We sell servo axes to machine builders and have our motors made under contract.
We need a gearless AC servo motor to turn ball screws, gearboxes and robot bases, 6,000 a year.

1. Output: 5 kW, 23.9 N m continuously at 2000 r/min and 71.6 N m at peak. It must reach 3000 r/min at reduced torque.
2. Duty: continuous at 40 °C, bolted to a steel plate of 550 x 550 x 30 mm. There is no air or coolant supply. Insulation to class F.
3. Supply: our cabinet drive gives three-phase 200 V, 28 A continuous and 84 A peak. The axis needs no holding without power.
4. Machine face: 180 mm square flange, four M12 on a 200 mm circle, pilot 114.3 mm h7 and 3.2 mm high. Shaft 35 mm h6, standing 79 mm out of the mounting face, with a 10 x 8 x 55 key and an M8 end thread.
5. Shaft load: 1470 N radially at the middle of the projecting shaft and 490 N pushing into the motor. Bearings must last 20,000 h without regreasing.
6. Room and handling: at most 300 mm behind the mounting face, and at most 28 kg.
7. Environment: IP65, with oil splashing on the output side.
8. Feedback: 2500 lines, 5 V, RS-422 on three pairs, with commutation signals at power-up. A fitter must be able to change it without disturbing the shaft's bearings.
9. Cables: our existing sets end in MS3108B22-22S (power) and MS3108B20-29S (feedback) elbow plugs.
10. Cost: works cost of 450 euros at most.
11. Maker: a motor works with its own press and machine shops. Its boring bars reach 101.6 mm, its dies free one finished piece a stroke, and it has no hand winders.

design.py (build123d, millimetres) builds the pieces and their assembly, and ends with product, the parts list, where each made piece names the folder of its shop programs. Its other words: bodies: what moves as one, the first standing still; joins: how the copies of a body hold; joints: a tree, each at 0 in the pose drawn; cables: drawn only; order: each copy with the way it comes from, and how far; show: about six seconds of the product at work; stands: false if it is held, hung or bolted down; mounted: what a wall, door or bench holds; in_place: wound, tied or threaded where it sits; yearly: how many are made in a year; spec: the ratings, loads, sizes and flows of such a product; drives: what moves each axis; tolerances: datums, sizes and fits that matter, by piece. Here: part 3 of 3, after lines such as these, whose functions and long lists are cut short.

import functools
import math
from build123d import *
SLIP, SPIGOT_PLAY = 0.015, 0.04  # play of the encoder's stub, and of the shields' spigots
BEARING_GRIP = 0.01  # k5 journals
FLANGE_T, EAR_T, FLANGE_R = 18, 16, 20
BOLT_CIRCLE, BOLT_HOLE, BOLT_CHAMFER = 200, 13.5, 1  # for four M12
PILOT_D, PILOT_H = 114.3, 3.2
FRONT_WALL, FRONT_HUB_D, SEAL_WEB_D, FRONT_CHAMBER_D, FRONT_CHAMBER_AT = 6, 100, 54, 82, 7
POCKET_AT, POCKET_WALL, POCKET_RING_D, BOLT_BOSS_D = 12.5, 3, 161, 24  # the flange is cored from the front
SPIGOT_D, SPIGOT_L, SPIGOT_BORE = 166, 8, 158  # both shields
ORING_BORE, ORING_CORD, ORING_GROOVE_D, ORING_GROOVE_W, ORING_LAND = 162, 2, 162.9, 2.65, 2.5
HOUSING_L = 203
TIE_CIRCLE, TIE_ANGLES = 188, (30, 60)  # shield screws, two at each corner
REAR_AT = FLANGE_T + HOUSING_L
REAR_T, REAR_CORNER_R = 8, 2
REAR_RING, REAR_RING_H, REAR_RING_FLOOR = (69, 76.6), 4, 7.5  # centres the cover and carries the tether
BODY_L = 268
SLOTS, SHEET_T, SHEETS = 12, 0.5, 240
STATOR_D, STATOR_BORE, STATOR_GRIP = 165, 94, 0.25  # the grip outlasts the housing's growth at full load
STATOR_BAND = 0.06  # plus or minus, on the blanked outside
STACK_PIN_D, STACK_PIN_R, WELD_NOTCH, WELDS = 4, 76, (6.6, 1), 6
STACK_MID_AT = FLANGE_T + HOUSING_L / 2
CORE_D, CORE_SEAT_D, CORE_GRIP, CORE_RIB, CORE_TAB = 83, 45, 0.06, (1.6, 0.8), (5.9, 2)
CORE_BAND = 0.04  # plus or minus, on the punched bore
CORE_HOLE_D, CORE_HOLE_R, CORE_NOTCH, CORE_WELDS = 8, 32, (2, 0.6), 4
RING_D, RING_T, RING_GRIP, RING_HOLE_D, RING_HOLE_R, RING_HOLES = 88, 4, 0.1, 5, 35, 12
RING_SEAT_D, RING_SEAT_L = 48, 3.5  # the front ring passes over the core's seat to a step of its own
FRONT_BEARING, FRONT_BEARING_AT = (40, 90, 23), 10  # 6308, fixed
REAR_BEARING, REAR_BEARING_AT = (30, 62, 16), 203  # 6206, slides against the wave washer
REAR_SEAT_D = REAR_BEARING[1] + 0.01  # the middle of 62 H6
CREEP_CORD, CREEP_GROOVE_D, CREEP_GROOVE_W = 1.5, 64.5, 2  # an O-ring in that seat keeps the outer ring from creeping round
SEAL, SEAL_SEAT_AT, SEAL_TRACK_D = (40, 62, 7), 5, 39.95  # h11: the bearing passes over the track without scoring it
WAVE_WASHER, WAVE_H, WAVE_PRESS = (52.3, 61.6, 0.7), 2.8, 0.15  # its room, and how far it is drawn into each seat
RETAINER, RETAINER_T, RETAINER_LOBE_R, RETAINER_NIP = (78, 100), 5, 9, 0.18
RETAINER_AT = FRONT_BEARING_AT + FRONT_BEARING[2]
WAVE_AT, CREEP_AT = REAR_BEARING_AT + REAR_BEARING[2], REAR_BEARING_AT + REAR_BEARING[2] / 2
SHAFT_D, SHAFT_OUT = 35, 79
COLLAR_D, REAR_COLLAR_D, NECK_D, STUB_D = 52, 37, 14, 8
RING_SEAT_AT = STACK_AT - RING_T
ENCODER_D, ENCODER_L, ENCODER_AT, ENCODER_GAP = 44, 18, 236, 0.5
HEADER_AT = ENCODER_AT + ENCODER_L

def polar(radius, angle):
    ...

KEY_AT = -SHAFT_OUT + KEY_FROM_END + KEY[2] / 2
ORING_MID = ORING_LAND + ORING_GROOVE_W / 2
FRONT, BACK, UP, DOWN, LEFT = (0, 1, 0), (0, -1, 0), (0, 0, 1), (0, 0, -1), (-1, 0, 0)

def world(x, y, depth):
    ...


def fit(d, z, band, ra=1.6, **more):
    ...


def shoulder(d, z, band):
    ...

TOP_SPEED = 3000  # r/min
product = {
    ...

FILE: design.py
    "tolerances": {
        "Front shield": {"general": "ISO 2768-mK", "datums": [[*polar(TIE_CIRCLE / 2 - 6, 45), FLANGE_T], [(SPIGOT_D - SPIGOT_PLAY) / 2, 0, FLANGE_T + ORING_LAND / 2]],
                         "features": [fit(SPIGOT_D - SPIGOT_PLAY, FLANGE_T + ORING_LAND / 2, "js7"), fit(ORING_GROOVE_D, FLANGE_T + ORING_MID, "js9"),
                                      fit(FRONT_BEARING[1], FLANGE_T, "H7", position=0.02), fit(PILOT_D, -PILOT_H / 2, "h7", position=0.04), fit(SEAL[1], 0, "H8"),
                                      shoulder((PILOT_D + POCKET_RING_D) / 2, 0, 0.1), shoulder(FRONT_BEARING[1] - 3, FRONT_BEARING_AT, 0.02),
                                      shoulder(FRONT_HUB_D - 4, RETAINER_AT - RETAINER_NIP, 0.02)]},
        "Rear shield": {"general": "ISO 2768-mK", "datums": [[*polar(TIE_CIRCLE / 2 - 6, 45), 0], [(SPIGOT_D - SPIGOT_PLAY) / 2, 0, -ORING_LAND / 2]],
                        "features": [fit(SPIGOT_D - SPIGOT_PLAY, -ORING_LAND / 2, "js7"), fit(ORING_GROOVE_D, -ORING_MID, "js9"),
                                     fit(REAR_SEAT_D, -REAR_BEARING[2] / 4, "JS6", position=0.02), fit(CREEP_GROOVE_D, CREEP_AT - REAR_AT, "JS9"),
                                     fit(REAR_RING[1], REAR_T + REAR_RING_H / 2, "h9"), shoulder(REAR_BEARING[1] - 4, WAVE_AT + WAVE_H - REAR_AT, 0.05)]},
        "Housing": {"general": "ISO 2768-mK", "datums": [[*polar(TIE_CIRCLE / 2 - 6, 45), 0], [SPIGOT_D / 2, 0, SPIGOT_L / 2]],
                    "features": [fit(SPIGOT_D, SPIGOT_L / 2, "H7"), fit(STATOR_D, HOUSING_L / 3, "H7", position=0.02), fit(STATOR_D, 2 * HOUSING_L / 3, "H7", position=0.04),
                                 fit(SPIGOT_D, HOUSING_L - SPIGOT_L / 2, "H7", position=0.04), shoulder(SPIGOT_D + 6, HOUSING_L, 0.1)]},
        "Shaft": {"general": "ISO 2768-mK", "datums": [[(FRONT_BEARING[0] + COLLAR_D) / 4, 0, RETAINER_AT], [(FRONT_BEARING[0] + BEARING_GRIP) / 2, 0, FLANGE_T]],
                  "features": [fit(SHAFT_D, KEY_AT, "h6", 0.8, position=0.02), fit(SEAL_TRACK_D, 0, "h9", 0.4),
                               fit(FRONT_BEARING[0] + BEARING_GRIP, FLANGE_T, "js5", 0.8), fit(REAR_BEARING[0] + BEARING_GRIP, CREEP_AT, "js5", 0.8, position=0.02),
                               fit(RING_SEAT_D, RING_SEAT_AT + 1, "js6", 0.8), fit(CORE_SEAT_D, STACK_MID_AT, "js6", 0.8, position=0.02),
                               fit(STUB_D - SLIP, HEADER_AT - ENCODER_L / 2, "js6", 0.8, position=0.02), shoulder(REAR_COLLAR_D - 3, REAR_BEARING_AT, 0.1)]},
        "Stator lamination": {"general": "DIN 6930-m", "datums": [[0, STACK_PIN_R, 0]], "features": [fit(STATOR_D + STATOR_GRIP, SHEET_T / 2, [-STATOR_BAND, STATOR_BAND], 3.2)]},
        "Rotor lamination": {"general": "DIN 6930-m", "datums": [[0, CORE_HOLE_R, 0]], "features": [fit(CORE_SEAT_D - CORE_GRIP, SHEET_T / 2, [-CORE_BAND, CORE_BAND], 3.2)]},
        **{ring: {"general": "ISO 2768-mK", "datums": [[0, RING_D / 2 - 2, 0]], "features": [fit(seat - RING_GRIP, RING_T / 2, "H7")]}
           for ring, seat in (("Front balance ring", RING_SEAT_D), ("Rear balance ring", CORE_SEAT_D))},
    },
    "stands": False,
    "mounted": ["Front shield-1"],
    "spec": {
        "grams": 24000,
        "volts": 200,
        "watts": 5000,
        "ip": 65,
        "rpm": TOP_SPEED,
        "size": [None, BODY_L + SHAFT_OUT, None],
        "mates": [["Front shield-1", f"PCD {BOLT_CIRCLE}"], ["Shaft-1", "M8"]],
        "loads": [
            {"on": "Shaft-1", "newtons": 1470, "way": DOWN, "at": world(0, 0, -SHAFT_OUT / 2)},
            {"on": "Shaft-1", "newtons": 490, "way": BACK, "at": world(0, 0, -SHAFT_OUT)},
            {"joint": "shaft", "newton_metres": 71.6},
        ],
    },
}
